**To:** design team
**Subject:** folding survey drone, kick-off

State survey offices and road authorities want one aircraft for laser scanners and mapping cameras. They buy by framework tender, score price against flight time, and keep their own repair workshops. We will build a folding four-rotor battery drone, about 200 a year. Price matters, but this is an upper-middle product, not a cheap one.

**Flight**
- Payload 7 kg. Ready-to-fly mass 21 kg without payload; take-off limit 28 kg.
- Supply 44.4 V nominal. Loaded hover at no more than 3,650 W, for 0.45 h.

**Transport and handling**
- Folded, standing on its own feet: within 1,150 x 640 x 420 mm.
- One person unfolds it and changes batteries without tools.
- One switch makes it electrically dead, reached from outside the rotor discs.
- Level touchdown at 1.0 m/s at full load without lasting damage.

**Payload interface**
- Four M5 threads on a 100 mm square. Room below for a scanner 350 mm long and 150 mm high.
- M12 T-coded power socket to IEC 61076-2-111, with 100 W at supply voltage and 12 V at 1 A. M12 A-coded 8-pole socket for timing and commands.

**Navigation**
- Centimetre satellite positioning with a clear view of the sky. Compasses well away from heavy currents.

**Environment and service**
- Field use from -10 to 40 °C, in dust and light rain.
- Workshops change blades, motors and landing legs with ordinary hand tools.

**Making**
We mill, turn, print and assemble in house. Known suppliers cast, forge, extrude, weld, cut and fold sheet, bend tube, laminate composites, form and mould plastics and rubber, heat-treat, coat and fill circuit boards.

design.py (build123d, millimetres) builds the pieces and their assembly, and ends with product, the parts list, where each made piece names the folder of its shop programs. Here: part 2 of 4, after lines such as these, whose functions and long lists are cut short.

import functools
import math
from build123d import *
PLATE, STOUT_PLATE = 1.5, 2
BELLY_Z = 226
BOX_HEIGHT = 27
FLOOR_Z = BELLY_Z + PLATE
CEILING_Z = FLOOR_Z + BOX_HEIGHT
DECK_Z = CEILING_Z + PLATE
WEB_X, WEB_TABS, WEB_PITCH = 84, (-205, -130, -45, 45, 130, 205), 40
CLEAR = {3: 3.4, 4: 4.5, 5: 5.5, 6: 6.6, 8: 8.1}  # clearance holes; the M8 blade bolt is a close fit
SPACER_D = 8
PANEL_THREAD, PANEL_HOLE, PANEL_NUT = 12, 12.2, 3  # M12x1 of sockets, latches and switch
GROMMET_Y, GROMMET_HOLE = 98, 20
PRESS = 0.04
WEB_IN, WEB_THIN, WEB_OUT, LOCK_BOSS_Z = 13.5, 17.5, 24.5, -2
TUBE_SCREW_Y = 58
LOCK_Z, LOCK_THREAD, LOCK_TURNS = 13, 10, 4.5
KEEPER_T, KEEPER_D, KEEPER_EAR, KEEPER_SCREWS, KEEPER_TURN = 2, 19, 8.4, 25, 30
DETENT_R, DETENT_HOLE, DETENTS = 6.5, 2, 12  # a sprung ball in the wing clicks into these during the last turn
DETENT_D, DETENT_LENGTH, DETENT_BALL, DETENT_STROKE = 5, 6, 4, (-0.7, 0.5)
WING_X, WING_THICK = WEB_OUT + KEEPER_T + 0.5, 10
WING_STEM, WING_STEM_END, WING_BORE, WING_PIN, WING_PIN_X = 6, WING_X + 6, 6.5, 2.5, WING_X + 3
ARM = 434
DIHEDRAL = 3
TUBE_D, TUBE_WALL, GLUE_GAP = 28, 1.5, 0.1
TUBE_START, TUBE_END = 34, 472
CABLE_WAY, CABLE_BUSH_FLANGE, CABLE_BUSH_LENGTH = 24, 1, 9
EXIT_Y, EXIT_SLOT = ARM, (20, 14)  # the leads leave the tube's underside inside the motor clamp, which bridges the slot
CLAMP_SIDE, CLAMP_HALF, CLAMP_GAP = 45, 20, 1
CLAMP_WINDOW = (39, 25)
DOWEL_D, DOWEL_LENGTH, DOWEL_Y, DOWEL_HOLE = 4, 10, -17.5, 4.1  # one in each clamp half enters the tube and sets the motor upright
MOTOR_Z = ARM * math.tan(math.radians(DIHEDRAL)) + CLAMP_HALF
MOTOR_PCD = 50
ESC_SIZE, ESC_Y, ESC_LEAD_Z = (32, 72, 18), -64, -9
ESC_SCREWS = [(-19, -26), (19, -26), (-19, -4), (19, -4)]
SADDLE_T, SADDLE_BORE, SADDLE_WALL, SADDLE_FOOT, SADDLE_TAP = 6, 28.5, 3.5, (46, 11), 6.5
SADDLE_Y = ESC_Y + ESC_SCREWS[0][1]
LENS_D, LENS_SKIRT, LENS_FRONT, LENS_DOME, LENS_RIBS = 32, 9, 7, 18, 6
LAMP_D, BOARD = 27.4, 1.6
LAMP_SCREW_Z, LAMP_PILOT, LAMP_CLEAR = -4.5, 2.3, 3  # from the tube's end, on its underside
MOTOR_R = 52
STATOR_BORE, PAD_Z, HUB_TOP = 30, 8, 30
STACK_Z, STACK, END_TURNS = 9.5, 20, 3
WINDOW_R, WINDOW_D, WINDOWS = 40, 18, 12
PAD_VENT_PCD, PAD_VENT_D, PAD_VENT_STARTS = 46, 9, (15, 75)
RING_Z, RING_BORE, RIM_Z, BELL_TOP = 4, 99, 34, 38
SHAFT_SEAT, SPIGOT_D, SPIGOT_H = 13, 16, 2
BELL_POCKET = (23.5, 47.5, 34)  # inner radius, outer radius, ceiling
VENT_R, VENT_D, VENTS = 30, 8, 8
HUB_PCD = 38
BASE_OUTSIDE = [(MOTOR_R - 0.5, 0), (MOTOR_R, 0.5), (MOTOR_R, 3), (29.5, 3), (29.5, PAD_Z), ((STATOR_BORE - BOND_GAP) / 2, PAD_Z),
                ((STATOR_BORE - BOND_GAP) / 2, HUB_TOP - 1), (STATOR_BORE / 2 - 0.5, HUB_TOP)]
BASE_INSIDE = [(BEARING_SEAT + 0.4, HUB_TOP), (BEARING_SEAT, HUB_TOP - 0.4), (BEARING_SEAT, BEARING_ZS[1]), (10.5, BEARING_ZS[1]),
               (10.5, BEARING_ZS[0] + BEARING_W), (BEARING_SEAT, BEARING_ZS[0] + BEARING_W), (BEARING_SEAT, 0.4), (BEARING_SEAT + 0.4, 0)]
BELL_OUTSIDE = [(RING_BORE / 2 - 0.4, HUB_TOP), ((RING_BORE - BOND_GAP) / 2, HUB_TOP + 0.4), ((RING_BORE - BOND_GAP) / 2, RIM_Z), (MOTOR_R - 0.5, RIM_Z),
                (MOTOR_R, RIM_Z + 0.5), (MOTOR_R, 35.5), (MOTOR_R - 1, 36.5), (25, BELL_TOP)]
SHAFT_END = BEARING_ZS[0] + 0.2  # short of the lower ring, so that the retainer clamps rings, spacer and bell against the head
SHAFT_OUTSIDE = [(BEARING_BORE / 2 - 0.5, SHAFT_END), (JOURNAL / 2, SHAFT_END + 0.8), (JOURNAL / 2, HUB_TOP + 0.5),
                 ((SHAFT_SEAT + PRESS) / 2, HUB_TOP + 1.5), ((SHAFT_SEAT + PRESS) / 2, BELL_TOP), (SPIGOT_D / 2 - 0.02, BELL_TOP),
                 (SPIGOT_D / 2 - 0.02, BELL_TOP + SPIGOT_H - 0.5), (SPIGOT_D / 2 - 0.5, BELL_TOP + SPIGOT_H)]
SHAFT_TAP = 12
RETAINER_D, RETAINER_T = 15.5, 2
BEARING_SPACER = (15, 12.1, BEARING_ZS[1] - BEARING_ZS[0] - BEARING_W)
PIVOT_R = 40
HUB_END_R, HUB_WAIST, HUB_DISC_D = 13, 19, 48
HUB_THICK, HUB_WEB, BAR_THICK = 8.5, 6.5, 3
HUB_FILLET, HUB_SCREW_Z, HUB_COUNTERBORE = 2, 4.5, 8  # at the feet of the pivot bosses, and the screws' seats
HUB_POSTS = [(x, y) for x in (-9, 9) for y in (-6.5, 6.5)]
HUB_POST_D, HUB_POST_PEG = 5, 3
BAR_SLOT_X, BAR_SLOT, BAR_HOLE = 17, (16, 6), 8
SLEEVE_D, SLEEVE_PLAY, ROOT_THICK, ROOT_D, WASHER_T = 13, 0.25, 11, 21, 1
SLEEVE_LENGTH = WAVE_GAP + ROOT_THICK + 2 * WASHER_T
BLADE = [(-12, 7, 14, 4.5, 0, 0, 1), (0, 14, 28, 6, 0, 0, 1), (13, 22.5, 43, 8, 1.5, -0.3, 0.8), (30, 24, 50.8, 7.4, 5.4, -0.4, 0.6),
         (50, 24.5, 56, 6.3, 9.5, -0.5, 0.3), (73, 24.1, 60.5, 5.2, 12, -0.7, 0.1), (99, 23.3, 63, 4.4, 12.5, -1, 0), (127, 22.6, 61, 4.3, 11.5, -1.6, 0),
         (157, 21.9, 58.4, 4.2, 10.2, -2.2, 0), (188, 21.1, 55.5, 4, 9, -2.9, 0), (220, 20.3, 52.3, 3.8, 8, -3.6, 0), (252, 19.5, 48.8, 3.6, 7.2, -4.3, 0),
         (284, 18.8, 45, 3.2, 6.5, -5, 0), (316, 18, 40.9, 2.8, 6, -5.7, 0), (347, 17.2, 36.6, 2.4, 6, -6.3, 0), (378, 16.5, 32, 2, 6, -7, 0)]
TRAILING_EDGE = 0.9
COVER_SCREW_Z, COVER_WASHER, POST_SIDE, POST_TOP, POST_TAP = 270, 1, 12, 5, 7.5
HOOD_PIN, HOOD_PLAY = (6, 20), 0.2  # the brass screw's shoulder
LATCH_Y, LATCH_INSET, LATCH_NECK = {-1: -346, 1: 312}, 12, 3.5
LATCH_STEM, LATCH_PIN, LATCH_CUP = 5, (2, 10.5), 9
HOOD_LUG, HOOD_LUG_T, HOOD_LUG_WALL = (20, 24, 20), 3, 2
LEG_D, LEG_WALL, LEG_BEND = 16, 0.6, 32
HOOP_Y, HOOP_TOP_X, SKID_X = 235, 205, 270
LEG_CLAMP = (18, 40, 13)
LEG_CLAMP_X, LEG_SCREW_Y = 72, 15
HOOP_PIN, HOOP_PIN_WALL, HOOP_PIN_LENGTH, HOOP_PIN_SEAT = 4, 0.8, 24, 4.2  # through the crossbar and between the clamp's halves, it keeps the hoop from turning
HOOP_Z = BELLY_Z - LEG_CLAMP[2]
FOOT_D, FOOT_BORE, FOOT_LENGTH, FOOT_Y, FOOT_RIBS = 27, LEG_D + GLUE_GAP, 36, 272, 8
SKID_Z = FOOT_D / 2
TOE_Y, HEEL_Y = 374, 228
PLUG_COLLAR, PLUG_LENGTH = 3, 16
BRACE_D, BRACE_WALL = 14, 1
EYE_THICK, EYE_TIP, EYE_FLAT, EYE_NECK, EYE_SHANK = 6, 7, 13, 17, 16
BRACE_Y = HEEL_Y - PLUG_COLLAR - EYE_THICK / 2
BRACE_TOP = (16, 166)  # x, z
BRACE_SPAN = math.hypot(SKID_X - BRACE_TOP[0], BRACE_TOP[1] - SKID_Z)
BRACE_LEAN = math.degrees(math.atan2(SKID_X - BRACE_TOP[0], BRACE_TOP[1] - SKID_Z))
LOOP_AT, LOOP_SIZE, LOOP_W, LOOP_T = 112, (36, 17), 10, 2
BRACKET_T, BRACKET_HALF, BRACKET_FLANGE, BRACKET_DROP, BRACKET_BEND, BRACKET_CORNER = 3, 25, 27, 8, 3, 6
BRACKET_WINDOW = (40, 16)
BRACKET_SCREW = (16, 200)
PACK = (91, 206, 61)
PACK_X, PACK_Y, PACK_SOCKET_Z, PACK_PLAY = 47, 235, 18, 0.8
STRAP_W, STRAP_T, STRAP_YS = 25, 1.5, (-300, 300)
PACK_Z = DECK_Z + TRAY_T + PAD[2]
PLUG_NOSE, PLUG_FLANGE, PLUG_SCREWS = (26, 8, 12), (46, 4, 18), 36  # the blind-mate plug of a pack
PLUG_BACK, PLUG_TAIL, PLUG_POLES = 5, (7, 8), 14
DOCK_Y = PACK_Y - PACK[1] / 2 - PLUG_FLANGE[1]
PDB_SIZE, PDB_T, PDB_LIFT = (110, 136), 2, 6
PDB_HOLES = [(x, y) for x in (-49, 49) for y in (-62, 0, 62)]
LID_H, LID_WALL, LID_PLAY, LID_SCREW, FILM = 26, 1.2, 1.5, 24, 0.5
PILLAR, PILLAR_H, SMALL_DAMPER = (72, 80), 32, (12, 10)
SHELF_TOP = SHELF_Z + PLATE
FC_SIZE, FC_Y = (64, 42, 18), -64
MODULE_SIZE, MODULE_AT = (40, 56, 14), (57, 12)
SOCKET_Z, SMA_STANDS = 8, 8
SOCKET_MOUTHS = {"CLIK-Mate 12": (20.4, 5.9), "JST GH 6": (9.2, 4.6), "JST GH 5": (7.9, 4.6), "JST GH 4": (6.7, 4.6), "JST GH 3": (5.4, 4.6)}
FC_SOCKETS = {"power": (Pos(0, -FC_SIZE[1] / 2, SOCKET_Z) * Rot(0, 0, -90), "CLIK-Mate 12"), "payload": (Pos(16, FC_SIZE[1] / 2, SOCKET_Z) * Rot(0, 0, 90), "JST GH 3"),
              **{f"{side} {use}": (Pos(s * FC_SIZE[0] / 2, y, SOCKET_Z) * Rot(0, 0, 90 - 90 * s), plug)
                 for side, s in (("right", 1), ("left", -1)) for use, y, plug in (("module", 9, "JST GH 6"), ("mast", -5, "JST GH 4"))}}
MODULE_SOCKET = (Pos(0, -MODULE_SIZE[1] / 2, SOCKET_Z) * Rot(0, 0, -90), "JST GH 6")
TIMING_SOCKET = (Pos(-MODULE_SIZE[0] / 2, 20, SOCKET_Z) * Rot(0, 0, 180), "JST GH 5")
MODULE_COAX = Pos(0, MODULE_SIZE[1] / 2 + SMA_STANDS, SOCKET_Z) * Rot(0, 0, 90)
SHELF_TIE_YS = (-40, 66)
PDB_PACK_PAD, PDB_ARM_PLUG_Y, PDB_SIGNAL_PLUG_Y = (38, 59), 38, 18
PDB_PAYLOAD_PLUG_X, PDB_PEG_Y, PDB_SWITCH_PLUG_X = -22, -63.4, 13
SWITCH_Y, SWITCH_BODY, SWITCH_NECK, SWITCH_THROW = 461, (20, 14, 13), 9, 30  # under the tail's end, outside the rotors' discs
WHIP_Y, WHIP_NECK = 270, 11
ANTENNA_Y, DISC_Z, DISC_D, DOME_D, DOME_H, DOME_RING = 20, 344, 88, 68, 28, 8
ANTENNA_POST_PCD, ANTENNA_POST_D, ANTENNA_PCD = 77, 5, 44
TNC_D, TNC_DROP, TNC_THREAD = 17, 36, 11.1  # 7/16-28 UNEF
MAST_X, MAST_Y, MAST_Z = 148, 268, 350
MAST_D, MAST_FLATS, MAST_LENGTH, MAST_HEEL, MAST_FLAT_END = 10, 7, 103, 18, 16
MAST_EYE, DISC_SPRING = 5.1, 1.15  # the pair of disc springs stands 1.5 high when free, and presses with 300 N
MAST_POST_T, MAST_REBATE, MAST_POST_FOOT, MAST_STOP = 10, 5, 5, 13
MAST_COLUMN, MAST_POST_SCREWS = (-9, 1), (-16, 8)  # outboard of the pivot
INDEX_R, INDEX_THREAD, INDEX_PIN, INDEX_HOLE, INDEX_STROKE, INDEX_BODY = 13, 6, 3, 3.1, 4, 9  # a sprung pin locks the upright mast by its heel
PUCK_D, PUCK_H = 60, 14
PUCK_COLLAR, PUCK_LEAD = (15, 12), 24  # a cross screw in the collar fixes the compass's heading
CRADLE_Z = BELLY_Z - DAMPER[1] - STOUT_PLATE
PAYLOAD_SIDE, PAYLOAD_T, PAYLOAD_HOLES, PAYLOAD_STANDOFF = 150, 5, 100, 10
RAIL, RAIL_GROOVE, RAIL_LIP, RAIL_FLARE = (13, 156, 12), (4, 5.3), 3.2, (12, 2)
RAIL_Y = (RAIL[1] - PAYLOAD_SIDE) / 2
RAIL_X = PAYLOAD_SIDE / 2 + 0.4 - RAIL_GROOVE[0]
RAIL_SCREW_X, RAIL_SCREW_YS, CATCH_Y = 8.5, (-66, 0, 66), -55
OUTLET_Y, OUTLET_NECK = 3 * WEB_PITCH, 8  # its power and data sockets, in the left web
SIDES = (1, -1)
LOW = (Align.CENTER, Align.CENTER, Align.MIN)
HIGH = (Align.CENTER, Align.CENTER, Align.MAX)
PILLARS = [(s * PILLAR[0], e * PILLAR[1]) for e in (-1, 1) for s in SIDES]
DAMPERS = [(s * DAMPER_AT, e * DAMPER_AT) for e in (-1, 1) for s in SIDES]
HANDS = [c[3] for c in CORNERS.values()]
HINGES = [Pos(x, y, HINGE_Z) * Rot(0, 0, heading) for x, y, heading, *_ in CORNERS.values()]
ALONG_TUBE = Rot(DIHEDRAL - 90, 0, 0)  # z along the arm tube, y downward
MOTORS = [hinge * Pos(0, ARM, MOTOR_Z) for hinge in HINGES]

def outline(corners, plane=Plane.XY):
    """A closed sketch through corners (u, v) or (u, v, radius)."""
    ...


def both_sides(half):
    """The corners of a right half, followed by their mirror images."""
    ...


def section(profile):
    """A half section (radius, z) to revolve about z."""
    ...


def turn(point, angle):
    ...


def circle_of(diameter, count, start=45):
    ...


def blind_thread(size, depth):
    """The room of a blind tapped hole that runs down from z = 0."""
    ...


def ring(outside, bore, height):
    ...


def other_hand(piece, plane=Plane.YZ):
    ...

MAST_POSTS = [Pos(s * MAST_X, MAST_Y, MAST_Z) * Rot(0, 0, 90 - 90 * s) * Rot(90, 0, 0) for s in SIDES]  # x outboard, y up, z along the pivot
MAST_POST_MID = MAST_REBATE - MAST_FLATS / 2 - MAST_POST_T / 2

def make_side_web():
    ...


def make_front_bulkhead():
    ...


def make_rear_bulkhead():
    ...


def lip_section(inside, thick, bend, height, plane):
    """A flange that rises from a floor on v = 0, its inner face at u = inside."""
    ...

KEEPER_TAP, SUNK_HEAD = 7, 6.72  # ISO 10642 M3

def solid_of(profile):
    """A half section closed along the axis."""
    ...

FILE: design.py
def make_lock_keeper():
    """Stops the lock screw's shoulder on its way out, and has the detent's holes"""
    with BuildPart() as keeper:
        with BuildSketch() as plan:
            Circle(KEEPER_D / 2)
            SlotCenterToCenter(KEEPER_SCREWS, KEEPER_EAR)
            fillet(plan.vertices().filter_by(lambda v: abs(v.X) < KEEPER_D / 2), 3)
            Circle(WING_STEM / 2 + 0.2, mode=Mode.SUBTRACT)
            with PolarLocations(DETENT_R, DETENTS):
                Circle(DETENT_HOLE / 2, mode=Mode.SUBTRACT)
        extrude(amount=KEEPER_T)
        with Locations((0, 0, KEEPER_T)), GridLocations(KEEPER_SCREWS, 0, 2, 1):
            CounterSinkHole(CLEAR[3] / 2, SUNK_HEAD / 2, counter_sink_angle=90)
    return keeper.part


CLAMP_HALVES = [Pos(0, 0, -CLAMP_HALF) * Rot(a, 0, 0) for a in (0, 180)]  # from the motor's underside
DOWEL_SEATS = [ALONG_TUBE.inverse() * Pos(0, ARM, MOTOR_Z) * half * Pos(0, DOWEL_Y, TUBE_D / 2) for half in CLAMP_HALVES]  # on the tube


def make_arm_tube():
    """z from the hinge pin along the arm, +y its underside."""
    with BuildPart() as tube:
        with BuildSketch(Plane.XY.offset(TUBE_START)):
            Circle(TUBE_D / 2)
            Circle(TUBE_D / 2 - TUBE_WALL, mode=Mode.SUBTRACT)
        extrude(amount=TUBE_END - TUBE_START)
        with Locations((0, 0, TUBE_SCREW_Y)):
            Cylinder(4.2 / 2, TUBE_D + 2, rotation=(90, 0, 0), mode=Mode.SUBTRACT)
        with Locations((0, TUBE_D / 2, TUBE_END + LAMP_SCREW_Z)):
            Cylinder(LAMP_PILOT / 2, 6, rotation=(90, 0, 0), mode=Mode.SUBTRACT)
        with Locations(*DOWEL_SEATS):
            Cylinder(DOWEL_HOLE / 2, DOWEL_LENGTH, mode=Mode.SUBTRACT)
        with BuildSketch(Plane.XZ):
            with Locations((0, EXIT_Y)):
                SlotOverall(*EXIT_SLOT, rotation=90)
        extrude(amount=-TUBE_D, mode=Mode.SUBTRACT)
    return tube.part


def make_motor_clamp():
    """Half of the clamp under a motor; its groove follows the arm's rise, so the motor stands upright. Its screws take 1 N m."""
    with BuildPart() as clamp:
        with BuildSketch(Plane.XY.offset(CLAMP_GAP / 2)):
            RectangleRounded(CLAMP_SIDE, CLAMP_SIDE, 5)
            RectangleRounded(*CLAMP_WINDOW, 5, mode=Mode.SUBTRACT)
            with Locations(*circle_of(MOTOR_PCD, 4)):
                Circle(CLEAR[4] / 2, mode=Mode.SUBTRACT)
            with Locations((0, DOWEL_Y)):
                Circle(DOWEL_D / 2, mode=Mode.SUBTRACT)
        extrude(amount=CLAMP_HALF - CLAMP_GAP / 2)
        with Locations(ALONG_TUBE):
            Cylinder(TUBE_D / 2, 2 * CLAMP_SIDE, mode=Mode.SUBTRACT)
    return clamp.part


def make_controller_plate():
    """Carries the speed controller under the tube and spreads its heat"""
    tail = ESC_Y - ESC_SIZE[1] / 2 + 4
    edge = outline(both_sides([(CLAMP_SIDE / 2 + 1.5, tail, 5), (CLAMP_SIDE / 2 + 1.5, CLAMP_SIDE / 2 + 1.5, 6)]))
    with BuildPart() as plate:
        with BuildSketch():
            add(edge)
            RectangleRounded(*CLAMP_WINDOW, 5, mode=Mode.SUBTRACT)
            with Locations((0, ESC_Y + 4)):
                SlotOverall(56, 18, rotation=90, mode=Mode.SUBTRACT)
            with Locations(*circle_of(MOTOR_PCD, 4)):
                Circle(CLEAR[4] / 2, mode=Mode.SUBTRACT)
            with Locations(*[(x, ESC_Y + y) for x, y in ESC_SCREWS]):
                Circle(CLEAR[3] / 2, mode=Mode.SUBTRACT)
        extrude(amount=STOUT_PLATE)
    return plate.part


def make_controller_saddle():
    """Bonded round the tube, it holds the controller plate's tail, which would else ring at the blades' beat; y up from the plate"""
    thread = blind_thread(3, SADDLE_TAP)
    with BuildPart() as saddle:
        with BuildSketch():
            RectangleRounded(*SADDLE_FOOT, 1, align=(Align.CENTER, Align.MIN))
            with Locations((0, CLAMP_HALF + SADDLE_Y * math.tan(math.radians(DIHEDRAL)))):
                Circle(SADDLE_BORE / 2 + SADDLE_WALL)
                Circle(SADDLE_BORE / 2, mode=Mode.SUBTRACT)
                Rectangle(18, TUBE_D, align=(Align.CENTER, Align.MAX), mode=Mode.SUBTRACT)
            split(bisect_by=Plane.ZX)
        extrude(amount=SADDLE_T)
        with Locations(*[Location((x, 0, SADDLE_T / 2), (90, 0, 0)) for x, _ in ESC_SCREWS[:2]]):
            add(thread, mode=Mode.SUBTRACT)
    return saddle.part


LENS_BORE = (TUBE_D + GLUE_GAP) / 2
LENS_INSIDE = [(0, LENS_FRONT + 3), (LENS_DOME / 2 - 2.2, LENS_FRONT + 3, 1.5), (LENS_DOME / 2 - 1.8, LENS_FRONT - 1.8), (LENS_BORE - 1.1, LENS_FRONT - 1.8, 0.8),
               (LENS_BORE - 1, BOARD), (LENS_BORE, BOARD), (LENS_BORE + 0.1, -LENS_SKIRT)]


def make_lamp_lens(drilled=True):
    """A ribbed clear cap that comes off with the lamp board in it; z from the tube's end."""
    outside = [(LENS_D / 2, -LENS_SKIRT), (LENS_D / 2 - 0.4, LENS_FRONT, 1.5), (LENS_DOME / 2, LENS_FRONT), (LENS_DOME / 2 - 0.4, LENS_FRONT + 5, 3), (0, LENS_FRONT + 5)]
    with BuildPart() as lens:
        revolve(section([(0, -LENS_SKIRT), *outside]), Axis.Z)
        with Locations((0, 0, -LENS_SKIRT)), PolarLocations(LENS_D / 2 - 2.4, LENS_RIBS):
            Cone(4, 3.6, LENS_SKIRT + LENS_FRONT - 2, align=LOW)
        revolve(section([*LENS_INSIDE, (0, -LENS_SKIRT)]), Axis.Z, mode=Mode.SUBTRACT)
        if drilled:
            with Locations((0, LENS_D / 2, LAMP_SCREW_Z)):
                Cylinder(LAMP_CLEAR / 2, 6, rotation=(90, 0, 0), mode=Mode.SUBTRACT)
    return lens.part


# ======== Motors

PAD_VENTS = [vent for start in PAD_VENT_STARTS for vent in circle_of(PAD_VENT_PCD, 4, start)]


def make_motor_base():
    with BuildPart() as base:
        revolve(section(BASE_OUTSIDE + BASE_INSIDE), Axis.Z)
        with PolarLocations(WINDOW_R, WINDOWS):
            Hole(WINDOW_D / 2)
        with Locations(*PAD_VENTS):
            Hole(PAD_VENT_D / 2)
        with Locations(*circle_of(MOTOR_PCD, 4)):
            Hole(2)
    return base.part


def make_motor_bell():
    inner, outer, ceiling = BELL_POCKET
    bore = [(SHAFT_SEAT / 2 + 0.5, BELL_TOP), (SHAFT_SEAT / 2, BELL_TOP - 0.5), (SHAFT_SEAT / 2, HUB_TOP)]
    with BuildPart() as bell:
        revolve(section(BELL_OUTSIDE + bore), Axis.Z)
        revolve(section([(RETAINER_D / 2, HUB_TOP), (outer, HUB_TOP), (outer, ceiling), (inner, ceiling), (inner, HUB_TOP + 1), (RETAINER_D / 2, HUB_TOP + 1)]), Axis.Z, mode=Mode.SUBTRACT)
        with PolarLocations(VENT_R, VENTS, 180 / VENTS):
            Hole(VENT_D / 2)
        with Locations(*circle_of(HUB_PCD, 4)):
            Hole(2)
    return bell.part


def make_motor_shaft():
    thread = blind_thread(6, SHAFT_TAP)
    with BuildPart() as shaft:
        revolve(solid_of(SHAFT_OUTSIDE), Axis.Z)
        with Locations(Location((0, 0, SHAFT_END), (180, 0, 0))):
            add(thread, mode=Mode.SUBTRACT)
    return shaft.part


def make_retainer():
    return ring(RETAINER_D, CLEAR[6], RETAINER_T)


def make_bearing_spacer():
    """Between the inner rings, it keeps the retainer screw's force off the balls."""
    return ring(*BEARING_SPACER)


def make_stator():
    """36 wound teeth on a spoked carrier"""
    with BuildPart() as stator:
        with BuildSketch(Plane.XY.offset(STACK_Z)):
            Circle(33)
            with PolarLocations(25, 8):
                Circle(6, mode=Mode.SUBTRACT)
            with PolarLocations(39, 36):
                Rectangle(14, 3)
            with PolarLocations(45.7, 36):
                Rectangle(1.4, 6.4)
        extrude(amount=STACK)
        with Locations((0, 0, STACK_Z - END_TURNS)), PolarLocations(39, 36):
            Box(10.5, 5.4, STACK + 2 * END_TURNS, align=LOW)
        with Locations((0, 0, PAD_Z)):
            Cylinder(18, 20, align=LOW)
        Hole(STATOR_BORE / 2)
    return stator.part


def make_magnet_ring():
    """A steel ring with 42 bonded magnets."""
    with BuildPart() as rotor:
        with BuildSketch(Plane.XY.offset(RING_Z)):
            Circle(MOTOR_R)
            Circle(RING_BORE / 2, mode=Mode.SUBTRACT)
        extrude(amount=RIM_Z - RING_Z)
        chamfer(rotor.edges().filter_by(GeomType.CIRCLE).group_by(SortBy.RADIUS)[-1], 0.8)
        with Locations((0, 0, STACK_Z)), PolarLocations(RING_BORE / 2 - 1, 42):
            Box(3, 5.8, STACK, align=LOW)
    return rotor.part


# ======== Propellers

def bar_plan():
    """The waisted outline of hub and bar."""
    with BuildSketch() as plan:
        Rectangle(2 * PIVOT_R, HUB_WAIST)
        with GridLocations(2 * PIVOT_R, 0, 2, 1):
            Circle(HUB_END_R)
        fillet(plan.vertices().filter_by(lambda v: abs(abs(v.Y) - HUB_WAIST / 2) < 0.01), 20)
    return plan.sketch


def pivot_boss():
    """It flares into the web, which the blades bend once a turn in forward flight."""
    r, foot, top = HUB_END_R - 1, HUB_END_R + HUB_FILLET, HUB_THICK + HUB_FILLET
    with BuildPart() as boss:
        revolve(section([(0, 0), (foot, 0), (foot, HUB_WEB), (r, HUB_WEB, HUB_FILLET), (r, top), (0, top)]), Axis.Z)
    return boss.part


def make_hub():
    bar, boss = bar_plan(), pivot_boss()
    with BuildPart() as hub:
        with BuildSketch() as plan:
            add(bar)
            Circle(HUB_DISC_D / 2)
            offset(amount=5)
            offset(amount=-5)
        extrude(amount=HUB_WEB)
        with GridLocations(2 * PIVOT_R, 0, 2, 1):
            add(boss)
            Hole(4)
        extrude(plan.sketch, amount=HUB_THICK, mode=Mode.INTERSECT)
        Cylinder(SPIGOT_D / 2, HUB_WEB, align=LOW, mode=Mode.SUBTRACT)
        with Locations((0, 0, HUB_WEB)), Locations(*circle_of(HUB_PCD, 4)):
            CounterBoreHole(CLEAR[4] / 2, HUB_COUNTERBORE / 2, HUB_WEB - HUB_SCREW_Z)
        with Locations(*HUB_POSTS):
            Hole(HUB_POST_PEG / 2)
    return hub.part


def make_hub_bar():
    bar = bar_plan()
    with BuildPart() as top:
        with BuildSketch():
            add(bar)
            Circle(BAR_HOLE / 2, mode=Mode.SUBTRACT)
            with GridLocations(2 * BAR_SLOT_X, 0, 2, 1):
                SlotOverall(*BAR_SLOT, mode=Mode.SUBTRACT)
            with GridLocations(2 * PIVOT_R, 0, 2, 1):
                Circle(CLEAR[8] / 2, mode=Mode.SUBTRACT)
            with Locations(*HUB_POSTS):
                Circle(HUB_POST_PEG / 2, mode=Mode.SUBTRACT)
        extrude(amount=BAR_THICK)
    return top.part


HUB_POST_H = HUB_THICK + SLEEVE_LENGTH - HUB_WEB
PEG_R = HUB_POST_PEG / 2 - 0.05
HUB_POST_OUTSIDE = [(PEG_R - 0.3, -2.5), (PEG_R, -2.2), (PEG_R, 0), (HUB_POST_D / 2, 0), (HUB_POST_D / 2, HUB_POST_H), (PEG_R, HUB_POST_H), (PEG_R, HUB_POST_H + 2.2), (PEG_R - 0.3, HUB_POST_H + 2.5)]


def make_hub_post():
    with BuildPart() as post:
        revolve(solid_of(HUB_POST_OUTSIDE), Axis.Z)
    return post.part


def make_blade_sleeve():
    return ring(SLEEVE_D - SLEEVE_PLAY, CLEAR[8], SLEEVE_LENGTH)


def make_blade_washer():
    return ring(ROOT_D, SLEEVE_D + 0.2, WASHER_T)


def blade_point(row, along, above):
    """A point of a blade's section, by its share of the chord from the leading edge and its height over the camber line."""
    x, lead, chord, _, pitch, height, full = row
    camber = 0.12 * chord * (1 - full) * along * (1 - along)
    y, z = turn((lead - along * chord, camber + above), pitch)
    return (x, y, height + z)


def blade_section(row):
    thick, full = row[3], row[6]
    stations = [1, 0.9, 0.7, 0.5, 0.3, 0.15, 0.05, 0.012]
    foil = [0, 0.26, 0.62, 0.88, 1, 0.89, 0.6, 0.31]  # share of the thickness, aerofoil
    oval = [0.3, 0.66, 0.93, 1, 0.93, 0.74, 0.47, 0.24]  # and at the root
    halves = [max(thick * (f + (o - f) * full), TRAILING_EDGE * (s > 0.5)) / 2 for s, f, o in zip(stations, foil, oval)]
    points = [blade_point(row, s, h) for s, h in zip(stations, halves)] + [blade_point(row, 0, 0)] + [blade_point(row, s, -h) for s, h in zip(stations[::-1], halves[::-1])]
    spacing = [-math.sqrt(s) for s in stations] + [0] + [math.sqrt(s) for s in stations[::-1]]
    return Face(Wire([Edge.make_spline([Vector(p) for p in points], parameters=spacing), Edge.make_line(points[-1], points[0])]))


@functools.cache
def make_ccw_blade():
    """Along +x, with its leading edge toward +y. The spar's fibres run round a bonded bush in the eye."""
    boss = [(ROOT_D / 2, -ROOT_THICK / 2), (ROOT_D / 2 + 0.2, -0.5), (ROOT_D / 2, ROOT_THICK / 2)]
    with BuildPart() as blade:
        loft([blade_section(row) for row in BLADE])
        revolve(solid_of(boss), Axis.Z)
        Cylinder(SLEEVE_D / 2, ROOT_THICK, mode=Mode.SUBTRACT)
    return blade.part


def make_cw_blade():
    return other_hand(make_ccw_blade(), Plane.XZ)


# ======== Landing gear

HOOP_PATH = [(s * x, HOOP_Y - y, z - HOOP_Z) for s in SIDES for x, y, z in [(SKID_X, HEEL_Y, SKID_Z), (SKID_X, TOE_Y, SKID_Z), (HOOP_TOP_X, HOOP_Y, HOOP_Z)][::s]]


def make_hoop():
    """One tube: foot, raked leg, crossbar, leg and foot. Its origin is the crossbar's middle."""
    with BuildPart() as hoop:
        with BuildLine() as path:
            FilletPolyline(*HOOP_PATH, radius=LEG_BEND)
        with BuildSketch(Plane(HOOP_PATH[0], z_dir=(0, -1, 0))):
            Circle(LEG_D / 2)
            Circle(LEG_D / 2 - LEG_WALL, mode=Mode.SUBTRACT)
        sweep(path=path.wire())
        with GridLocations(2 * LEG_CLAMP_X, 0, 2, 1):
            Cylinder(HOOP_PIN / 2, HOOP_PIN_LENGTH, rotation=(90, 0, 0), mode=Mode.SUBTRACT)
    return hoop.part


def make_leg_clamp():
    """Half of a clamp round the hoop's crossbar, whose screws take 2.4 N m"""
    with BuildPart() as clamp:
        with BuildSketch(Plane.XY.offset(CLAMP_GAP / 2)):
            RectangleRounded(LEG_CLAMP[0], LEG_CLAMP[1], 4)
            with GridLocations(0, 2 * LEG_SCREW_Y, 1, 2):
                Circle(CLEAR[4] / 2, mode=Mode.SUBTRACT)
        extrude(amount=LEG_CLAMP[2] - CLAMP_GAP / 2)
        Cylinder(LEG_D / 2, 2 * LEG_CLAMP[0], rotation=(0, 90, 0), mode=Mode.SUBTRACT)
        Cylinder(HOOP_PIN_SEAT / 2, 2 * LEG_SCREW_Y, rotation=(90, 0, 0), mode=Mode.SUBTRACT)
    return clamp.part


def make_foot():
    with BuildPart() as foot:
        with BuildSketch():
            Circle(FOOT_D / 2 - 1.2)
            with PolarLocations(FOOT_D / 2 - 3, FOOT_RIBS):
                Circle(3)
            Circle(FOOT_BORE / 2, mode=Mode.SUBTRACT)
        extrude(amount=FOOT_LENGTH / 2, both=True)
    return foot.part


PLUG_R = LEG_D / 2 - LEG_WALL - GLUE_GAP / 2
PLUG_OUTSIDE = [(PLUG_R - 0.5, -PLUG_LENGTH), (PLUG_R, 1 - PLUG_LENGTH), (PLUG_R, 0), (LEG_D / 2, 0), (LEG_D / 2, PLUG_COLLAR)]
EYE_R = BRACE_D / 2 - BRACE_WALL - GLUE_GAP / 2
EYE_OUTSIDE = [(BRACE_D / 2 - 2.5, -EYE_TIP), (BRACE_D / 2, 2.5 - EYE_TIP), (BRACE_D / 2, EYE_NECK), (EYE_R, EYE_NECK), (EYE_R, EYE_NECK + EYE_SHANK - 1), (EYE_R - 0.5, EYE_NECK + EYE_SHANK)]


def make_skid_plug():
    with BuildPart() as plug:
        revolve(solid_of(PLUG_OUTSIDE), Axis.Z)
        Hole(2.5)
    return plug.part


def make_brace_eye():
    """z along the brace from the bolt, which lies along y."""
    with BuildPart() as eye:
        revolve(solid_of(EYE_OUTSIDE), Axis.Z)
        with Locations(*[(0, s * (EYE_THICK + BRACE_D) / 2, EYE_FLAT) for s in SIDES]):
            Box(2 * BRACE_D, BRACE_D, 30, align=HIGH, mode=Mode.SUBTRACT)
        Cylinder(CLEAR[5] / 2, BRACE_D, rotation=(90, 0, 0), mode=Mode.SUBTRACT)
    return eye.part


def make_brace_tube():
    return ring(BRACE_D, BRACE_D - 2 * BRACE_WALL, BRACE_SPAN - 2 * EYE_NECK)


BRACKET_INSIDE = BRACE_Y - EYE_THICK / 2 - BRACKET_T - BRACKET_SCREW[1]
BRACKET_HOLE_Z = BELLY_Z - BRACE_TOP[1]


def make_brace_bracket():
    """An angle under the belly, where two braces meet; z points down from the deck"""
    with BuildPart() as bracket:
        with Locations((BRACKET_INSIDE - BRACKET_BEND, 0, 0)):
            Box(BRACKET_FLANGE - BRACKET_T - BRACKET_BEND, 2 * BRACKET_HALF, BRACKET_T, align=(Align.MAX, Align.CENTER, Align.MIN))
        extrude(lip_section(BRACKET_INSIDE, BRACKET_T, BRACKET_BEND, BRACKET_HOLE_Z + BRACKET_DROP, Plane.XZ), amount=BRACKET_HALF, both=True)
        fillet(bracket.edges().filter_by(Axis.X).group_by(Axis.Z)[-1] + bracket.edges().filter_by(Axis.Z).group_by(Axis.X)[0], BRACKET_CORNER)
        with GridLocations(0, 2 * BRACKET_SCREW[0], 1, 2):
            Hole(CLEAR[4] / 2)
        with Locations(*[(BRACKET_INSIDE, s * BRACE_TOP[0], BRACKET_HOLE_Z) for s in SIDES]):
            Cylinder(CLEAR[5] / 2, 10, rotation=(0, 90, 0), mode=Mode.SUBTRACT)
        with BuildSketch(Plane.YZ.offset(BRACKET_INSIDE)):
            with Locations((0, BRACKET_HOLE_Z - BRACKET_WINDOW[0] / 2)):
                SlotOverall(*BRACKET_WINDOW, rotation=90)
        extrude(amount=BRACKET_T, mode=Mode.SUBTRACT)
    return bracket.part


# ======== Electronics tray and antennas

PILLAR_STUD, PILLAR_TAP = 11, 10
PILLAR_OUTSIDE = [(1.5, -PILLAR_STUD), (2, 0.5 - PILLAR_STUD), (2, 0), (SPACER_D / 2, 0), (SPACER_D / 2, PILLAR_H)]
ANTENNA_POSTS = [(x, ANTENNA_Y + y) for x, y in circle_of(ANTENNA_POST_PCD, 4)]
ANTENNA_POST_TAP = 8


def make_tray_pillar():
    """Its stud holds the upper deck to a spacer"""
    thread = blind_thread(4, PILLAR_TAP)
    with BuildPart() as pillar:
        revolve(solid_of(PILLAR_OUTSIDE), Axis.Z)
        with Locations((0, 0, PILLAR_H)):
            add(thread, mode=Mode.SUBTRACT)
        with Locations((0, 0, PILLAR_H / 3)):  # for a tommy bar
            Cylinder(1.5, SPACER_D + 2, rotation=(90, 0, 0), mode=Mode.SUBTRACT)
    return pillar.part


def make_electronics_tray():
    with BuildPart() as tray:
        with BuildSketch():
            RectangleRounded(2 * PILLAR[0] + 16, 2 * PILLAR[1] + 16, 8)
            with Locations(*PILLARS):
                Circle(CLEAR[4] / 2, mode=Mode.SUBTRACT)
            with Locations(*ANTENNA_POSTS):
                Circle(CLEAR[3] / 2, mode=Mode.SUBTRACT)
            with Locations((0, -27)):
                RectangleRounded(116, 20, 6, mode=Mode.SUBTRACT)
            with Locations(*[(s * MODULE_AT[0], MODULE_AT[1]) for s in SIDES]):
                RectangleRounded(24, 40, 6, mode=Mode.SUBTRACT)
            with Locations((0, FC_Y)):
                RectangleRounded(44, 24, 6, mode=Mode.SUBTRACT)
            with Locations((0, 68)):
                RectangleRounded(116, 22, 6, mode=Mode.SUBTRACT)
            with Locations((0, ANTENNA_Y)):
                RectangleRounded(62, 32, 10, mode=Mode.SUBTRACT)
            with Locations(*[(s * (PILLAR[0] - 1), y) for s in SIDES for y in SHELF_TIE_YS]):  # cable ties
                SlotOverall(8, 3, rotation=90, mode=Mode.SUBTRACT)
        extrude(amount=PLATE)
    return tray.part


LID_SCREWS = [(x, y) for x, y in PDB_HOLES if y == 0]


def make_board_lid():
    """A roof over the power board, z from the board's top. Its skirt drips off below the board, notched for plugs, leads and air"""
    inside, hem = [size + 2 * LID_PLAY for size in PDB_SIZE], 1 - PDB_T - PDB_LIFT
    with BuildPart() as lid:
        with BuildSketch(Plane.XY.offset(hem)):
            RectangleRounded(*[size + 2 * LID_WALL for size in inside], 6)
        extrude(amount=LID_H - hem)
        fillet(lid.edges().group_by(Axis.Z)[-1], 2)
        offset(amount=-LID_WALL, openings=lid.faces().sort_by(Axis.Z)[0])
        with BuildSketch(Plane.YZ):  # the arms' plugs
            with GridLocations(PDB_ARM_PLUG_Y + PDB_SIGNAL_PLUG_Y + 2, 0, 2, 1):
                RectangleRounded(38, 23, 2)
        extrude(amount=inside[0], both=True, mode=Mode.SUBTRACT)
        with BuildSketch(Plane.XZ):  # the packs' leads, and the plugs between them
            with GridLocations(2 * PDB_PACK_PAD[0] + 4, 0, 2, 1):
                RectangleRounded(14, 2 * (LID_H - 2.5), 3)
            RectangleRounded(12 - 2 * PDB_PAYLOAD_PLUG_X, 22, 2)
        extrude(amount=inside[1], both=True, mode=Mode.SUBTRACT)
        with Locations(*[(x, y, LID_H) for x, y in LID_SCREWS]):
            Cylinder(4.5, LID_H, align=HIGH)
            CounterBoreHole(CLEAR[3] / 2, 3.1, LID_H - LID_SCREW)
    return lid.part


def make_board_film():
    """Stuck on the deck, it shuts the window under the power board and insulates"""
    with BuildPart() as film:
        with BuildSketch():
            RectangleRounded(*[size + 2 * LID_PLAY for size in PDB_SIZE], 4)
            with Locations(*PDB_HOLES):
                Circle(3.5, mode=Mode.SUBTRACT)
        extrude(amount=FILM)
    return film.part


def make_antenna_disc():
    with BuildPart() as disc:
        with BuildSketch():
            Circle(DISC_D / 2)
            Circle(TNC_D / 2 + 1.5, mode=Mode.SUBTRACT)
            with Locations(*circle_of(ANTENNA_POST_PCD, 4), *circle_of(ANTENNA_PCD, 4, 0)):
                Circle(CLEAR[3] / 2, mode=Mode.SUBTRACT)
        extrude(amount=PLATE)
    return disc.part


def make_antenna_post():
    thread = blind_thread(3, ANTENNA_POST_TAP)
    with BuildPart() as post:
        Cylinder(ANTENNA_POST_D / 2, DISC_Z - SHELF_TOP, align=LOW)
        with Locations((0, 0, DISC_Z - SHELF_TOP), Location((0, 0, 0), (180, 0, 0))):
            add(thread, mode=Mode.SUBTRACT)
    return post.part

def make_mast_post():
    """Origin on the pivot, y up. The block on its head stops the upright mast, and the folded one's heel"""
    foot, (inner, outer) = DECK_Z - MAST_Z, MAST_COLUMN
    heel, toe, instep = MAST_POST_SCREWS[0] - 4.5, MAST_POST_SCREWS[1] + 4.5, foot + MAST_POST_FOOT
    edge = outline([(toe, foot), (toe, instep, 1), (outer, instep, 3.2), (outer, -32, 6), (6, -20, 6), (6, MAST_STOP, 5), (-MAST_STOP, MAST_STOP, 1), (-MAST_STOP, 2, 4),
                    (inner, -6, 6), (inner, instep, 3.2), (heel, instep, 1), (heel, foot)])
    with BuildPart() as post:
        with BuildSketch(Plane.XY.offset(-MAST_FLATS / 2)):
            add(edge)
        extrude(amount=MAST_REBATE - MAST_POST_T)
        with BuildSketch(Plane.XY.offset(-MAST_FLATS / 2)):
            with Locations((-MAST_D / 2, MAST_D / 2)):
                Rectangle(MAST_STOP, MAST_STOP, align=(Align.MAX, Align.MIN))
            with Locations((heel, -MAST_HEEL - 2)):
                Rectangle(toe - heel, -foot, align=(Align.MIN, Align.MAX))
            add(edge, mode=Mode.INTERSECT)
        extrude(amount=MAST_REBATE)
        Hole(2.5)
        with Locations((0, -INDEX_R)):
            Hole(INDEX_THREAD / 2)
        with Locations(*[Location((x, foot, MAST_POST_MID), (90, 0, 0)) for x in MAST_POST_SCREWS]):
            Hole(CLEAR[4] / 2, MAST_POST_FOOT + 1)
    return post.part


MAST_OUTSIDE = [(MAST_D / 2 - 0.5, -MAST_HEEL), (MAST_D / 2, 0.5 - MAST_HEEL), (MAST_D / 2, MAST_LENGTH - 0.5), (MAST_D / 2 - 0.5, MAST_LENGTH)]
PUCK_SCREW_Z = MAST_LENGTH - PUCK_COLLAR[1] / 2


def make_mast():
    """z along the mast from its pivot, which lies along y."""
    with BuildPart() as mast:
        revolve(solid_of(MAST_OUTSIDE), Axis.Z)
        with Locations(*[(0, s * (MAST_FLATS + MAST_D) / 2, MAST_FLAT_END) for s in SIDES]):
            Box(2 * MAST_D, MAST_D, MAST_FLAT_END + MAST_HEEL, align=HIGH, mode=Mode.SUBTRACT)
        for z, diameter in ((-INDEX_R, INDEX_HOLE), (0, MAST_EYE), (PUCK_SCREW_Z, 3)):
            with Locations((0, 0, z)):
                Cylinder(diameter / 2, 2 * MAST_D, rotation=(90, 0, 0), mode=Mode.SUBTRACT)
    return mast.part


# ======== Payload mount

RAIL_SCREWS = [(s * (RAIL_X + RAIL_SCREW_X), y) for s in SIDES for y in RAIL_SCREW_YS]


def make_payload_cradle():
    with BuildPart() as cradle:
        with BuildSketch():
            RectangleRounded(2 * (RAIL_X + RAIL[0]), PAYLOAD_SIDE, 6)
            RectangleRounded(76, 116, 12, mode=Mode.SUBTRACT)
            with Locations((-57, 0), (57, 0)):
                SlotOverall(70, 22, rotation=90, mode=Mode.SUBTRACT)
            with Locations(*DAMPERS):
                Circle(CLEAR[4] / 2, mode=Mode.SUBTRACT)
            with Locations(*RAIL_SCREWS):
                Circle(CLEAR[3] / 2, mode=Mode.SUBTRACT)
        extrude(amount=STOUT_PLATE)
    return cradle.part


GROOVE_Z = -RAIL_LIP - RAIL_GROOVE[1] / 2
PAYLOAD_SCREWS = [(s * PAYLOAD_HOLES / 2, e * PAYLOAD_HOLES / 2) for s in SIDES for e in SIDES]


def rail_groove():
    """Its mouth is flared, so that the plate finds it from 2 mm too high or too low."""
    mouth, half = -PAYLOAD_SIDE / 2, RAIL_GROOVE[1] / 2
    flare = [(mouth + RAIL_FLARE[0], half), (mouth, half + RAIL_FLARE[1]), (mouth - 6, half + RAIL_FLARE[1])]
    with BuildSketch(Plane.YZ) as groove:
        with Locations((0, GROOVE_Z)):
            SlotCenterToCenter(PAYLOAD_SIDE - 1, RAIL_GROOVE[1])
            Polygon(*flare, *[(y, -z) for y, z in reversed(flare)], align=None)
    return groove.sketch


@functools.cache
def make_right_rail():
    """A grooved bar, closed at its far end; x from its inner face, z from its top. A thumb screw enters the plate's notch."""
    with BuildPart() as rail:
        with Locations((0, RAIL_Y, 0)):
            Box(*RAIL, align=(Align.MIN, Align.CENTER, Align.MAX))
        extrude(rail_groove(), amount=RAIL_GROOVE[0], mode=Mode.SUBTRACT)
        with Locations(*[(RAIL_SCREW_X, y) for y in RAIL_SCREW_YS]):
            Hole(1.5)
        with Locations((0, CATCH_Y, GROOVE_Z)):
            Cylinder(2, 3 * RAIL[0], rotation=(0, 90, 0), mode=Mode.SUBTRACT)
    return rail.part


def make_left_rail():
    return other_hand(make_right_rail())


def make_payload_plate():
    """Carries the scanner on four M5 standoffs, on a 100 mm square. Every edge is notched, so it locks whichever way it goes in."""
    with BuildPart() as plate:
        with BuildSketch():
            RectangleRounded(PAYLOAD_SIDE, PAYLOAD_SIDE, 4)
            with PolarLocations(0, 2, 0, 180):
                RectangleRounded(80, 128, 10, mode=Mode.SUBTRACT)
            with Locations(*PAYLOAD_SCREWS):
                Circle(2.5, mode=Mode.SUBTRACT)
            with PolarLocations(PAYLOAD_SIDE / 2, 4), Locations((0, CATCH_Y), (0, -CATCH_Y)):
                Rectangle(4, 4.6, mode=Mode.SUBTRACT)
        extrude(amount=PAYLOAD_T)
    return plate.part


# ======== Boards

def make_power_board():
    with BuildPart() as board:
        with BuildSketch():
            RectangleRounded(*PDB_SIZE, 4)
            with Locations(*PDB_HOLES):
                Circle(1.6, mode=Mode.SUBTRACT)
            with GridLocations(2 * PDB_PACK_PAD[0], 2 * PDB_PACK_PAD[1], 2, 2):  # battery leads
                Circle(2.2, mode=Mode.SUBTRACT)
            with Locations((PDB_PAYLOAD_PLUG_X, PDB_PEG_Y)):  # the payload header's peg
                Circle(1.5, mode=Mode.SUBTRACT)
        extrude(amount=PDB_T)
    return board.part


def make_lamp_board():
    with BuildPart() as board:
        Cylinder(LAMP_D / 2, BOARD, align=LOW)
    return board.part


# ======== Bought parts

def make_battery():
    with BuildPart() as pack:
        Box(*PACK, align=LOW)
        fillet(pack.edges().filter_by(Axis.Y), 4)
        chamfer(pack.faces().sort_by(Axis.Y)[0].edges(), 2.5)
        with Locations((0, -PACK[1] / 2, PACK_SOCKET_Z)):  # blind-mate socket
            Box(PLUG_NOSE[0] + 1, 2 * PLUG_NOSE[1] + 2, PLUG_NOSE[2] + 1, mode=Mode.SUBTRACT)
        with BuildSketch(Plane.XY.offset(PACK[2] / 2)):  # pull tab
            with Locations((0, PACK[1] / 2)):
                RectangleRounded(50, 40, 10)
                RectangleRounded(42, 32, 6, mode=Mode.SUBTRACT)
        extrude(amount=4)
    return pack.part


def make_pack_plug():
    """Its flange lies on the dock's wall at y = 0, its nose points to +y; behind are two solder cups, plus at -x."""
    with BuildPart() as plug:
        with BuildSketch(Plane.XZ.offset(PLUG_BACK)):
            RectangleRounded(PLUG_NOSE[0], PLUG_NOSE[2], 3)
        extrude(amount=-PLUG_BACK - PLUG_FLANGE[1] - PLUG_NOSE[1])
        chamfer(plug.faces().sort_by(Axis.Y)[-1].edges(), 2)
        with BuildSketch(Plane.XZ):
            RectangleRounded(PLUG_FLANGE[0], PLUG_FLANGE[2], 3)
            with GridLocations(PLUG_SCREWS, 0, 2, 1):
                Circle(1.5, mode=Mode.SUBTRACT)
        extrude(amount=-PLUG_FLANGE[1])
        with BuildSketch(Plane.XZ.offset(PLUG_BACK)):
            with GridLocations(PLUG_POLES, 0, 2, 1):
                Circle(PLUG_TAIL[0] / 2)
        extrude(amount=PLUG_TAIL[1])
    return plug.part


def make_battery_strap():
    half, top = PACK_X + PACK[0] / 2, PACK_Z + PACK[2] - CEILING_Z
    with BuildPart() as strap:
        extrude(outline(both_sides([(half + STRAP_T, -STRAP_T, STRAP_T), (half + STRAP_T, top + STRAP_T, 4 + STRAP_T)]), Plane.XZ), amount=STRAP_W / 2, both=True)
        extrude(outline(both_sides([(half, 0), (half, top, 4)]), Plane.XZ), amount=STRAP_W / 2, both=True, mode=Mode.SUBTRACT)
    return strap.part


def make_lashing_loop():
    """A strap wound round the front left brace, its end hanging in a loop."""
    with BuildPart() as strap:
        Cylinder(BRACE_D / 2 + 1, LOOP_W, rotation=(0, BRACE_LEAN, 0))
        with BuildSketch(Plane.XZ):
            with Locations((0, -(BRACE_D + LOOP_SIZE[0]) / 2)):
                SlotOverall(*LOOP_SIZE, rotation=90)
                SlotOverall(*[size - 2 * LOOP_T for size in LOOP_SIZE], rotation=90, mode=Mode.SUBTRACT)
        extrude(amount=LOOP_W / 2, both=True)
        Cylinder(BRACE_D / 2, 4 * LOOP_W, rotation=(0, BRACE_LEAN, 0), mode=Mode.SUBTRACT)
    return strap.part


def make_speed_controller():
    """Potted, fins downward, hanging from z = 0."""
    with BuildPart() as esc:
        with BuildSketch():
            RectangleRounded(ESC_SIZE[0], ESC_SIZE[1], 3)
        extrude(amount=-ESC_SIZE[2])
        with Locations((0, 0, -ESC_SIZE[2])), GridLocations(4, 0, 7, 1):
            Box(2.4, ESC_SIZE[1], 4, align=LOW, mode=Mode.SUBTRACT)
        with BuildSketch():
            with Locations(*[(0, y) for x, y in ESC_SCREWS if x > 0]):
                SlotCenterToCenter(2 * ESC_SCREWS[1][0], 8)
            with Locations(*ESC_SCREWS):
                Circle(CLEAR[3] / 2, mode=Mode.SUBTRACT)
        extrude(amount=-3)
        with BuildSketch(Plane.XZ.offset(ESC_SIZE[1] / 2)):  # MR60 socket for the motor's leads
            with Locations((0, ESC_LEAD_Z)):
                SlotOverall(22, 8)
        extrude(amount=2)
    return esc.part


def case(size, sockets, coax=None):
    """A module's housing, with sockets given as (place, plug) and an SMA jack; x of each place points outward."""
    with BuildPart() as box:
        with BuildSketch():
            RectangleRounded(size[0], size[1], 3)
        extrude(amount=size[2])
        chamfer(box.edges().group_by(Axis.Z)[-1], 1)
        for place, plug in sockets:
            with Locations(place):
                Box(8, *SOCKET_MOUTHS[plug], mode=Mode.SUBTRACT)
        if coax:
            with Locations(coax * Rot(0, 90, 0)):
                Cylinder(6.35 / 2, SMA_STANDS, align=HIGH)
    return box.part


def make_flight_controller():
    return case(FC_SIZE, FC_SOCKETS.values())


def make_positioning_receiver():
    return case(MODULE_SIZE, [MODULE_SOCKET, TIMING_SOCKET], MODULE_COAX)


def make_radio():
    return case(MODULE_SIZE, [MODULE_SOCKET], MODULE_COAX)


def make_antenna_base():
    thread = blind_thread(3, 6)
    with BuildPart() as base:
        Cylinder(DOME_D / 2 + 0.5, DOME_RING, align=LOW)
        Cylinder(TNC_THREAD / 2, 12, align=HIGH)  # TNC socket
        with Locations(*[Location((x, y, 0), (180, 0, 0)) for x, y in circle_of(ANTENNA_PCD, 4, 0)]):
            add(thread, mode=Mode.SUBTRACT)
    return base.part


def make_antenna_dome():
    with BuildPart() as dome:
        revolve(section([(0, DOME_RING), (DOME_D / 2, DOME_RING), (DOME_D / 2 - 0.5, DOME_H - 2, 8), (0, DOME_H)]), Axis.Z)
    return dome.part


def make_antenna_plug():
    """A right-angle TNC plug in its boot, hanging from the antenna's base; the cable leaves toward +y."""
    with BuildPart() as plug:
        revolve(section([(TNC_THREAD / 2, -3), (TNC_D / 2, -3), (TNC_D / 2, -TNC_DROP - 4, 3), (0, -TNC_DROP - 4), (0, -12), (TNC_THREAD / 2, -12)]), Axis.Z)
        with Locations((0, TNC_D / 2, 2 - TNC_DROP)):
            Cylinder(3, 8, rotation=(90, 0, 0))
    return plug.part


def make_side_antenna():
    collar, depth, bore = PUCK_COLLAR[0] / 2, PUCK_COLLAR[1], MAST_D / 2 + 0.05
    with BuildPart() as puck:
        revolve(section([(0, 0), (bore, 0), (bore, -depth), (collar, -depth), (collar, 0), (PUCK_D / 2, 0, 3), (PUCK_D / 2, PUCK_H - 2, 6), (0, PUCK_H)]), Axis.Z)
        with Locations(Location((0, 0, -depth / 2), (90, 0, 0))):
            Cylinder(1.55, PUCK_COLLAR[0], align=LOW, mode=Mode.SUBTRACT)
    return puck.part


def make_index_body():
    """An index plunger, screwed in from the back of the mast post at z = 0; its pin points to +z."""
    with BuildPart() as body:
        with BuildSketch():
            RegularPolygon(4, 6, major_radius=False)
        extrude(amount=-INDEX_BODY)
        Cylinder(INDEX_THREAD / 2, MAST_POST_T - MAST_REBATE - 0.2, align=LOW)
        Hole(INDEX_HOLE / 2)
    return body.part


def make_index_pin():
    tip, r = MAST_POST_T - MAST_REBATE + INDEX_STROKE - 0.5, INDEX_PIN / 2
    knob = [(6, -INDEX_BODY - 9, 1.5), (6, -INDEX_BODY - 5.5, 1), (3.5, -INDEX_BODY - 4), (3.5, -INDEX_BODY)]
    with BuildPart() as pin:
        revolve(solid_of([*knob, (r, -INDEX_BODY), (r, tip - 0.5), (r - 0.5, tip)]), Axis.Z)
    return pin.part


def make_detent_body():
    with BuildPart() as body:
        Cylinder((DETENT_D + PRESS) / 2, DETENT_LENGTH, align=LOW)
        Cylinder(DETENT_BALL / 2 + 0.05, DETENT_LENGTH - 0.5, align=LOW, mode=Mode.SUBTRACT)
    return body.part


def make_detent_ball():
    with BuildPart() as ball:
        Sphere(DETENT_BALL / 2)
    return ball.part


def make_latch_body():
    """A quarter-turn latch, z from the deck's top; the cup below holds its spring and its two rests."""
    r = PANEL_THREAD / 2
    with BuildPart() as body:
        revolve(solid_of([(r, -LATCH_CUP), (r, LATCH_NECK)]), Axis.Z)
        with BuildSketch(Plane.XY.offset(-PLATE)):
            RegularPolygon(r + 1.5, 6, major_radius=False)
        extrude(amount=-PANEL_NUT)
        Hole(LATCH_STEM / 2 + 0.05)
    return body.part


def make_latch_stud():
    pin_z, r = LATCH_NECK + HOOD_LUG_T + LATCH_PIN[0] / 2, LATCH_STEM / 2
    wing = outline(both_sides([(11, -LATCH_CUP - 10, 3), (11, -LATCH_CUP - 2, 2), (5, -LATCH_CUP)]), Plane.YZ)
    with BuildPart() as stud:
        revolve(solid_of([(r, -LATCH_CUP - 5), (r, pin_z + 1.5), (r - 1.5, pin_z + 3)]), Axis.Z)
        extrude(wing, amount=1.2, both=True)
        with Locations((0, 0, pin_z)):
            Cylinder(LATCH_PIN[0] / 2, LATCH_PIN[1], rotation=(0, 90, 0))
    return stud.part


def make_switch_body():
    """It stands on the deck at z = 0, with its neck down through it."""
    with BuildPart() as body:
        Box(*SWITCH_BODY, align=LOW)
        Cylinder(PANEL_THREAD / 2, SWITCH_NECK, align=HIGH)
        Cylinder(4.05, SWITCH_NECK, align=HIGH, mode=Mode.SUBTRACT)
    return body.part


def make_switch_lever():
    with BuildPart() as lever:
        Sphere(4)
        revolve(solid_of([(3, -20, 2), (3, -11), (1.8, -9), (1.8, 0)]), Axis.Z)
    return lever.part


def make_cable_bush():
    """Lines the arm root's cable way with a round mouth; the tube's end, at z = 0, holds its flange."""
    outer, inner = CABLE_WAY / 2 - 0.05, CABLE_WAY / 2 - 2
    with BuildPart() as bush:
        revolve(section([(inner, -CABLE_BUSH_LENGTH, 1.4), (outer, -CABLE_BUSH_LENGTH, 0.5), (outer, -CABLE_BUSH_FLANGE), (TUBE_D / 2 - 0.1, -CABLE_BUSH_FLANGE), (TUBE_D / 2 - 0.1, 0), (inner, 0, 1.4)]), Axis.Z)
    return bush.part


def make_whip():
    """A 2.4 GHz stub with its SMA bulkhead, hanging from z = 0."""
    with BuildPart() as whip:
        revolve(section([(0, -85), (4, -85, 3), (5.5, -20), (5.5, 0), (3.175, 0), (3.175, WHIP_NECK), (0, WHIP_NECK)]), Axis.Z)
    return whip.part


def make_payload_socket():
    """An M12 panel socket with leads, facing down from z = 0."""
    with BuildPart() as socket:
        revolve(section([(0, -3), (6, -3), (6, -12), (8, -12), (8, 0), (6, 0), (6, OUTLET_NECK), (0, OUTLET_NECK)]), Axis.Z)
    return socket.part


def make_grommet():
    r = GROMMET_HOLE / 2
    with BuildPart() as grommet:
        revolve(section([(r - 1.5, -1.5), (r + 2, -1.5, 1), (r + 2, 0), (r, 0), (r, PLATE), (r + 2, PLATE), (r + 2, PLATE + 1.5, 1), (r - 1.5, PLATE + 1.5)]), Axis.Z)
    return grommet.part


def make_slot_grommet():
    """An oval grommet, bent to the arm tube."""
    tube = make_arm_tube()
    with BuildPart() as grommet:
        with BuildSketch(Plane.XZ):
            with Locations((0, EXIT_Y)):
                SlotOverall(*[size + 3 for size in EXIT_SLOT], rotation=90)
                SlotOverall(*[size - 2 for size in EXIT_SLOT], rotation=90, mode=Mode.SUBTRACT)
        extrude(amount=-TUBE_D)
        Cylinder(TUBE_D / 2 + 0.8, TUBE_END, align=LOW, mode=Mode.INTERSECT)
        Cylinder(TUBE_D / 2 - TUBE_WALL - 0.8, TUBE_END, align=LOW, mode=Mode.SUBTRACT)
        add(tube, mode=Mode.SUBTRACT)
    return grommet.part


def damper(diameter, height, stud=0):
    """A waisted silicone mount with an M4 thread in each end, or a stud below."""
    r = diameter / 2
    below = [(0, -stud), (2, -stud)] if stud else [(0, 6.5), (2, 6.5)]
    with BuildPart() as mount:
        revolve(section([*below, (2, 0), (r, 0), (r, 2), (r - 1.5, height / 2, 4), (r, height - 2), (r, height), (2, height), (2, height - 6.5), (0, height - 6.5)]), Axis.Z)
    return mount.part


def cap_screw(size, length):
    head, key = {3: (5.5, 2.5), 4: (7, 3), 5: (8.5, 4), 8: (13, 6)}[size]
    with BuildPart() as screw:
        revolve(solid_of([(0.4 * size, -length), (size / 2, 0.1 * size - length), (size / 2, 0), (head / 2, 0), (head / 2, 0.9 * size), (head / 2 - 0.09 * size, size)]), Axis.Z)
        with BuildSketch(Plane.XY.offset(size)):
            RegularPolygon(key / 2, 6, major_radius=False)
        extrude(amount=-0.55 * size, mode=Mode.SUBTRACT)
    return screw.part


def button_screw(size, length):
    head, key = {3: (5.7, 2), 4: (7.6, 2.5), 5: (9.5, 3), 6: (10.5, 4)}[size]
    high = 0.55 * size
    with BuildPart() as screw:
        with BuildSketch(Plane.XZ):
            with BuildLine():
                Polyline((0.62 * key, high), (0, high), (0, -length), (0.4 * size, -length), (size / 2, 0.1 * size - length), (size / 2, 0), (head / 2, 0), (head / 2, 0.15 * high))
                RadiusArc((head / 2, 0.15 * high), (0.62 * key, high), -0.6 * head)
            make_face()
        revolve(axis=Axis.Z)
        with BuildSketch(Plane.XY.offset(high)):
            RegularPolygon(key / 2, 6, major_radius=False)
        extrude(amount=-0.6 * high, mode=Mode.SUBTRACT)
    return screw.part


def sunk_screw(length):
    """ISO 10642 M3, z from the top of its head."""
    with BuildPart() as screw:
        revolve(solid_of([(1.2, -length), (1.5, 0.3 - length), (1.5, 1.5 - SUNK_HEAD / 2), (SUNK_HEAD / 2, 0)]), Axis.Z)
        with BuildSketch():
            RegularPolygon(1, 6, major_radius=False)
        extrude(amount=-1.1, mode=Mode.SUBTRACT)
    return screw.part


def make_brass_screw():
    plain = button_screw(5, HOOD_PIN[1] + POST_TAP)
    with BuildPart() as screw:
        add(plain)
        Cylinder(HOOD_PIN[0] / 2, HOOD_PIN[1], align=HIGH)
    return screw.part


def make_dowel():
    r = DOWEL_D / 2
    with BuildPart() as dowel:
        revolve(solid_of([(r - 0.4, 0), (r, 0.4), (r, DOWEL_LENGTH - 0.4), (r - 0.4, DOWEL_LENGTH)]), Axis.Z)
    return dowel.part


def nut(bore, flats, height, collar=0):
    with BuildPart() as piece:
        with BuildSketch():
            RegularPolygon(flats / 2, 6, major_radius=False)
        extrude(amount=height)
        if collar:
            Cylinder(flats / 2 - 0.3, height + collar, align=LOW)
        Hole(bore / 2)
    return piece.part


def make_thumb_screw():
    with BuildPart() as screw:
        revolve(solid_of([(1.6, -12), (2, -11.6), (2, 0), (8, 0), (8, 3.5)]), Axis.Z)
    return screw.part


def make_wing_pin():
    return ring(WING_PIN + PRESS, WING_PIN - 1, WING_THICK)


def make_hoop_pin():
    return ring(HOOP_PIN + PRESS, HOOP_PIN - 2 * HOOP_PIN_WALL, HOOP_PIN_LENGTH)


def make_lamp_screw():
    with BuildPart() as screw:
        revolve(solid_of([(0.5, -6.5), (1.45, -4.5), (1.45, 0), (2.75, 0), (2.75, 1.4), (1.6, 2.4)]), Axis.Z)
        with Locations((0, 0, 2.4)), PolarLocations(0, 2, 0, 180):
            Box(3, 0.6, 2.8, mode=Mode.SUBTRACT)
    return screw.part


def standoff(size, flats, height, stud):
    """A hexagon with a stud below and a thread above."""
    with BuildPart() as piece:
        with BuildSketch():
            RegularPolygon(flats / 2, 6, major_radius=False)
        extrude(amount=height)
        Cylinder(size / 2, stud, align=HIGH)
        with Locations((0, 0, height)):
            Cylinder(size / 2, height - size / 3, align=HIGH, mode=Mode.SUBTRACT)
    return piece.part


# ======== Places

DOWN = Rot(180, 0, 0)
ENDS = [Rot(0, 0, 0), Rot(0, 0, 180)]  # front, rear
RIGHT = [k for k, hand in enumerate(HANDS) if hand > 0]
LEFT = [k for k, hand in enumerate(HANDS) if hand < 0]
TUBES = [hinge * ALONG_TUBE for hinge in HINGES]
LOCKS = [hinge * Pos(0, 0, LOCK_Z) * Rot(0, 0, 90 - 90 * hand) for hinge, hand in zip(HINGES, HANDS)]  # x outward along the lock screw
ESCS = [motor * Pos(0, ESC_Y, -2 * CLAMP_HALF - STOUT_PLATE) for motor in MOTORS]
MASTS = [post * Plane((0, 0, 0), x_dir=(0, 1, 0), z_dir=(1, 0, 0)).location for post in MAST_POSTS]
BRACES = [end * Pos(s * SKID_X, -BRACE_Y, SKID_Z) * Rot(0, -s * BRACE_LEAN, 0) for end in ENDS for s in SIDES]
PACKS = [end * Pos(s * PACK_X, PACK_Y, PACK_Z) for end in ENDS[::-1] for s in SIDES]
PLUGS = [end * Pos(s * PACK_X, DOCK_Y, PACK_Z + PACK_SOCKET_Z) for end in ENDS[::-1] for s in SIDES]
ANTENNA = Pos(0, ANTENNA_Y, DISC_Z + PLATE)
CONTROLLER = Pos(0, FC_Y, SHELF_TOP)
MODULES = [Pos(s * MODULE_AT[0], MODULE_AT[1], SHELF_TOP) for s in SIDES]  # receiver, radio
PDB_Z = DECK_Z + PDB_LIFT
PAYLOAD_Z = CRADLE_Z - RAIL_LIP - RAIL_GROOVE[1]
AFT = Rot(-90, 0, 0)  # z toward +y
KEEPERS = [lock * Pos(WEB_OUT, 0, 0) * Rot(0, 90, 0) * Rot(0, 0, hand * KEEPER_TURN) for lock, hand in zip(LOCKS, HANDS)]
BALL_X = WEB_OUT + KEEPER_T + math.sqrt(DETENT_BALL ** 2 - DETENT_HOLE ** 2) / 2
PUCKS = [mast * Pos(0, 0, MAST_LENGTH) * Rot(0, 0, 90 - 90 * s) for mast, s in zip(MASTS, SIDES)]  # y toward the nose
INDEXES = [post * Pos(0, -INDEX_R, MAST_POST_MID - MAST_POST_T / 2) for post in MAST_POSTS]
OUTLETS = [Pos(-WEB_X - PLATE / 2, e * OUTLET_Y, FLOOR_Z + BOX_HEIGHT / 2) * Rot(0, 90, 0) for e in (-1, 1)]  # power, data
SWITCH = Pos(0, SWITCH_Y, DECK_Z)
SWITCH_PIVOT = SWITCH * Pos(0, 0, 2.5 - SWITCH_NECK) * Rot(0, -SWITCH_THROW / 2, 0)

if __name__ == "__main__":
    side_web, front_bulkhead, rear_bulkhead, spacer = make_side_web(), make_front_bulkhead(), make_rear_bulkhead(), nut(4, SPACER_D, BOX_HEIGHT)
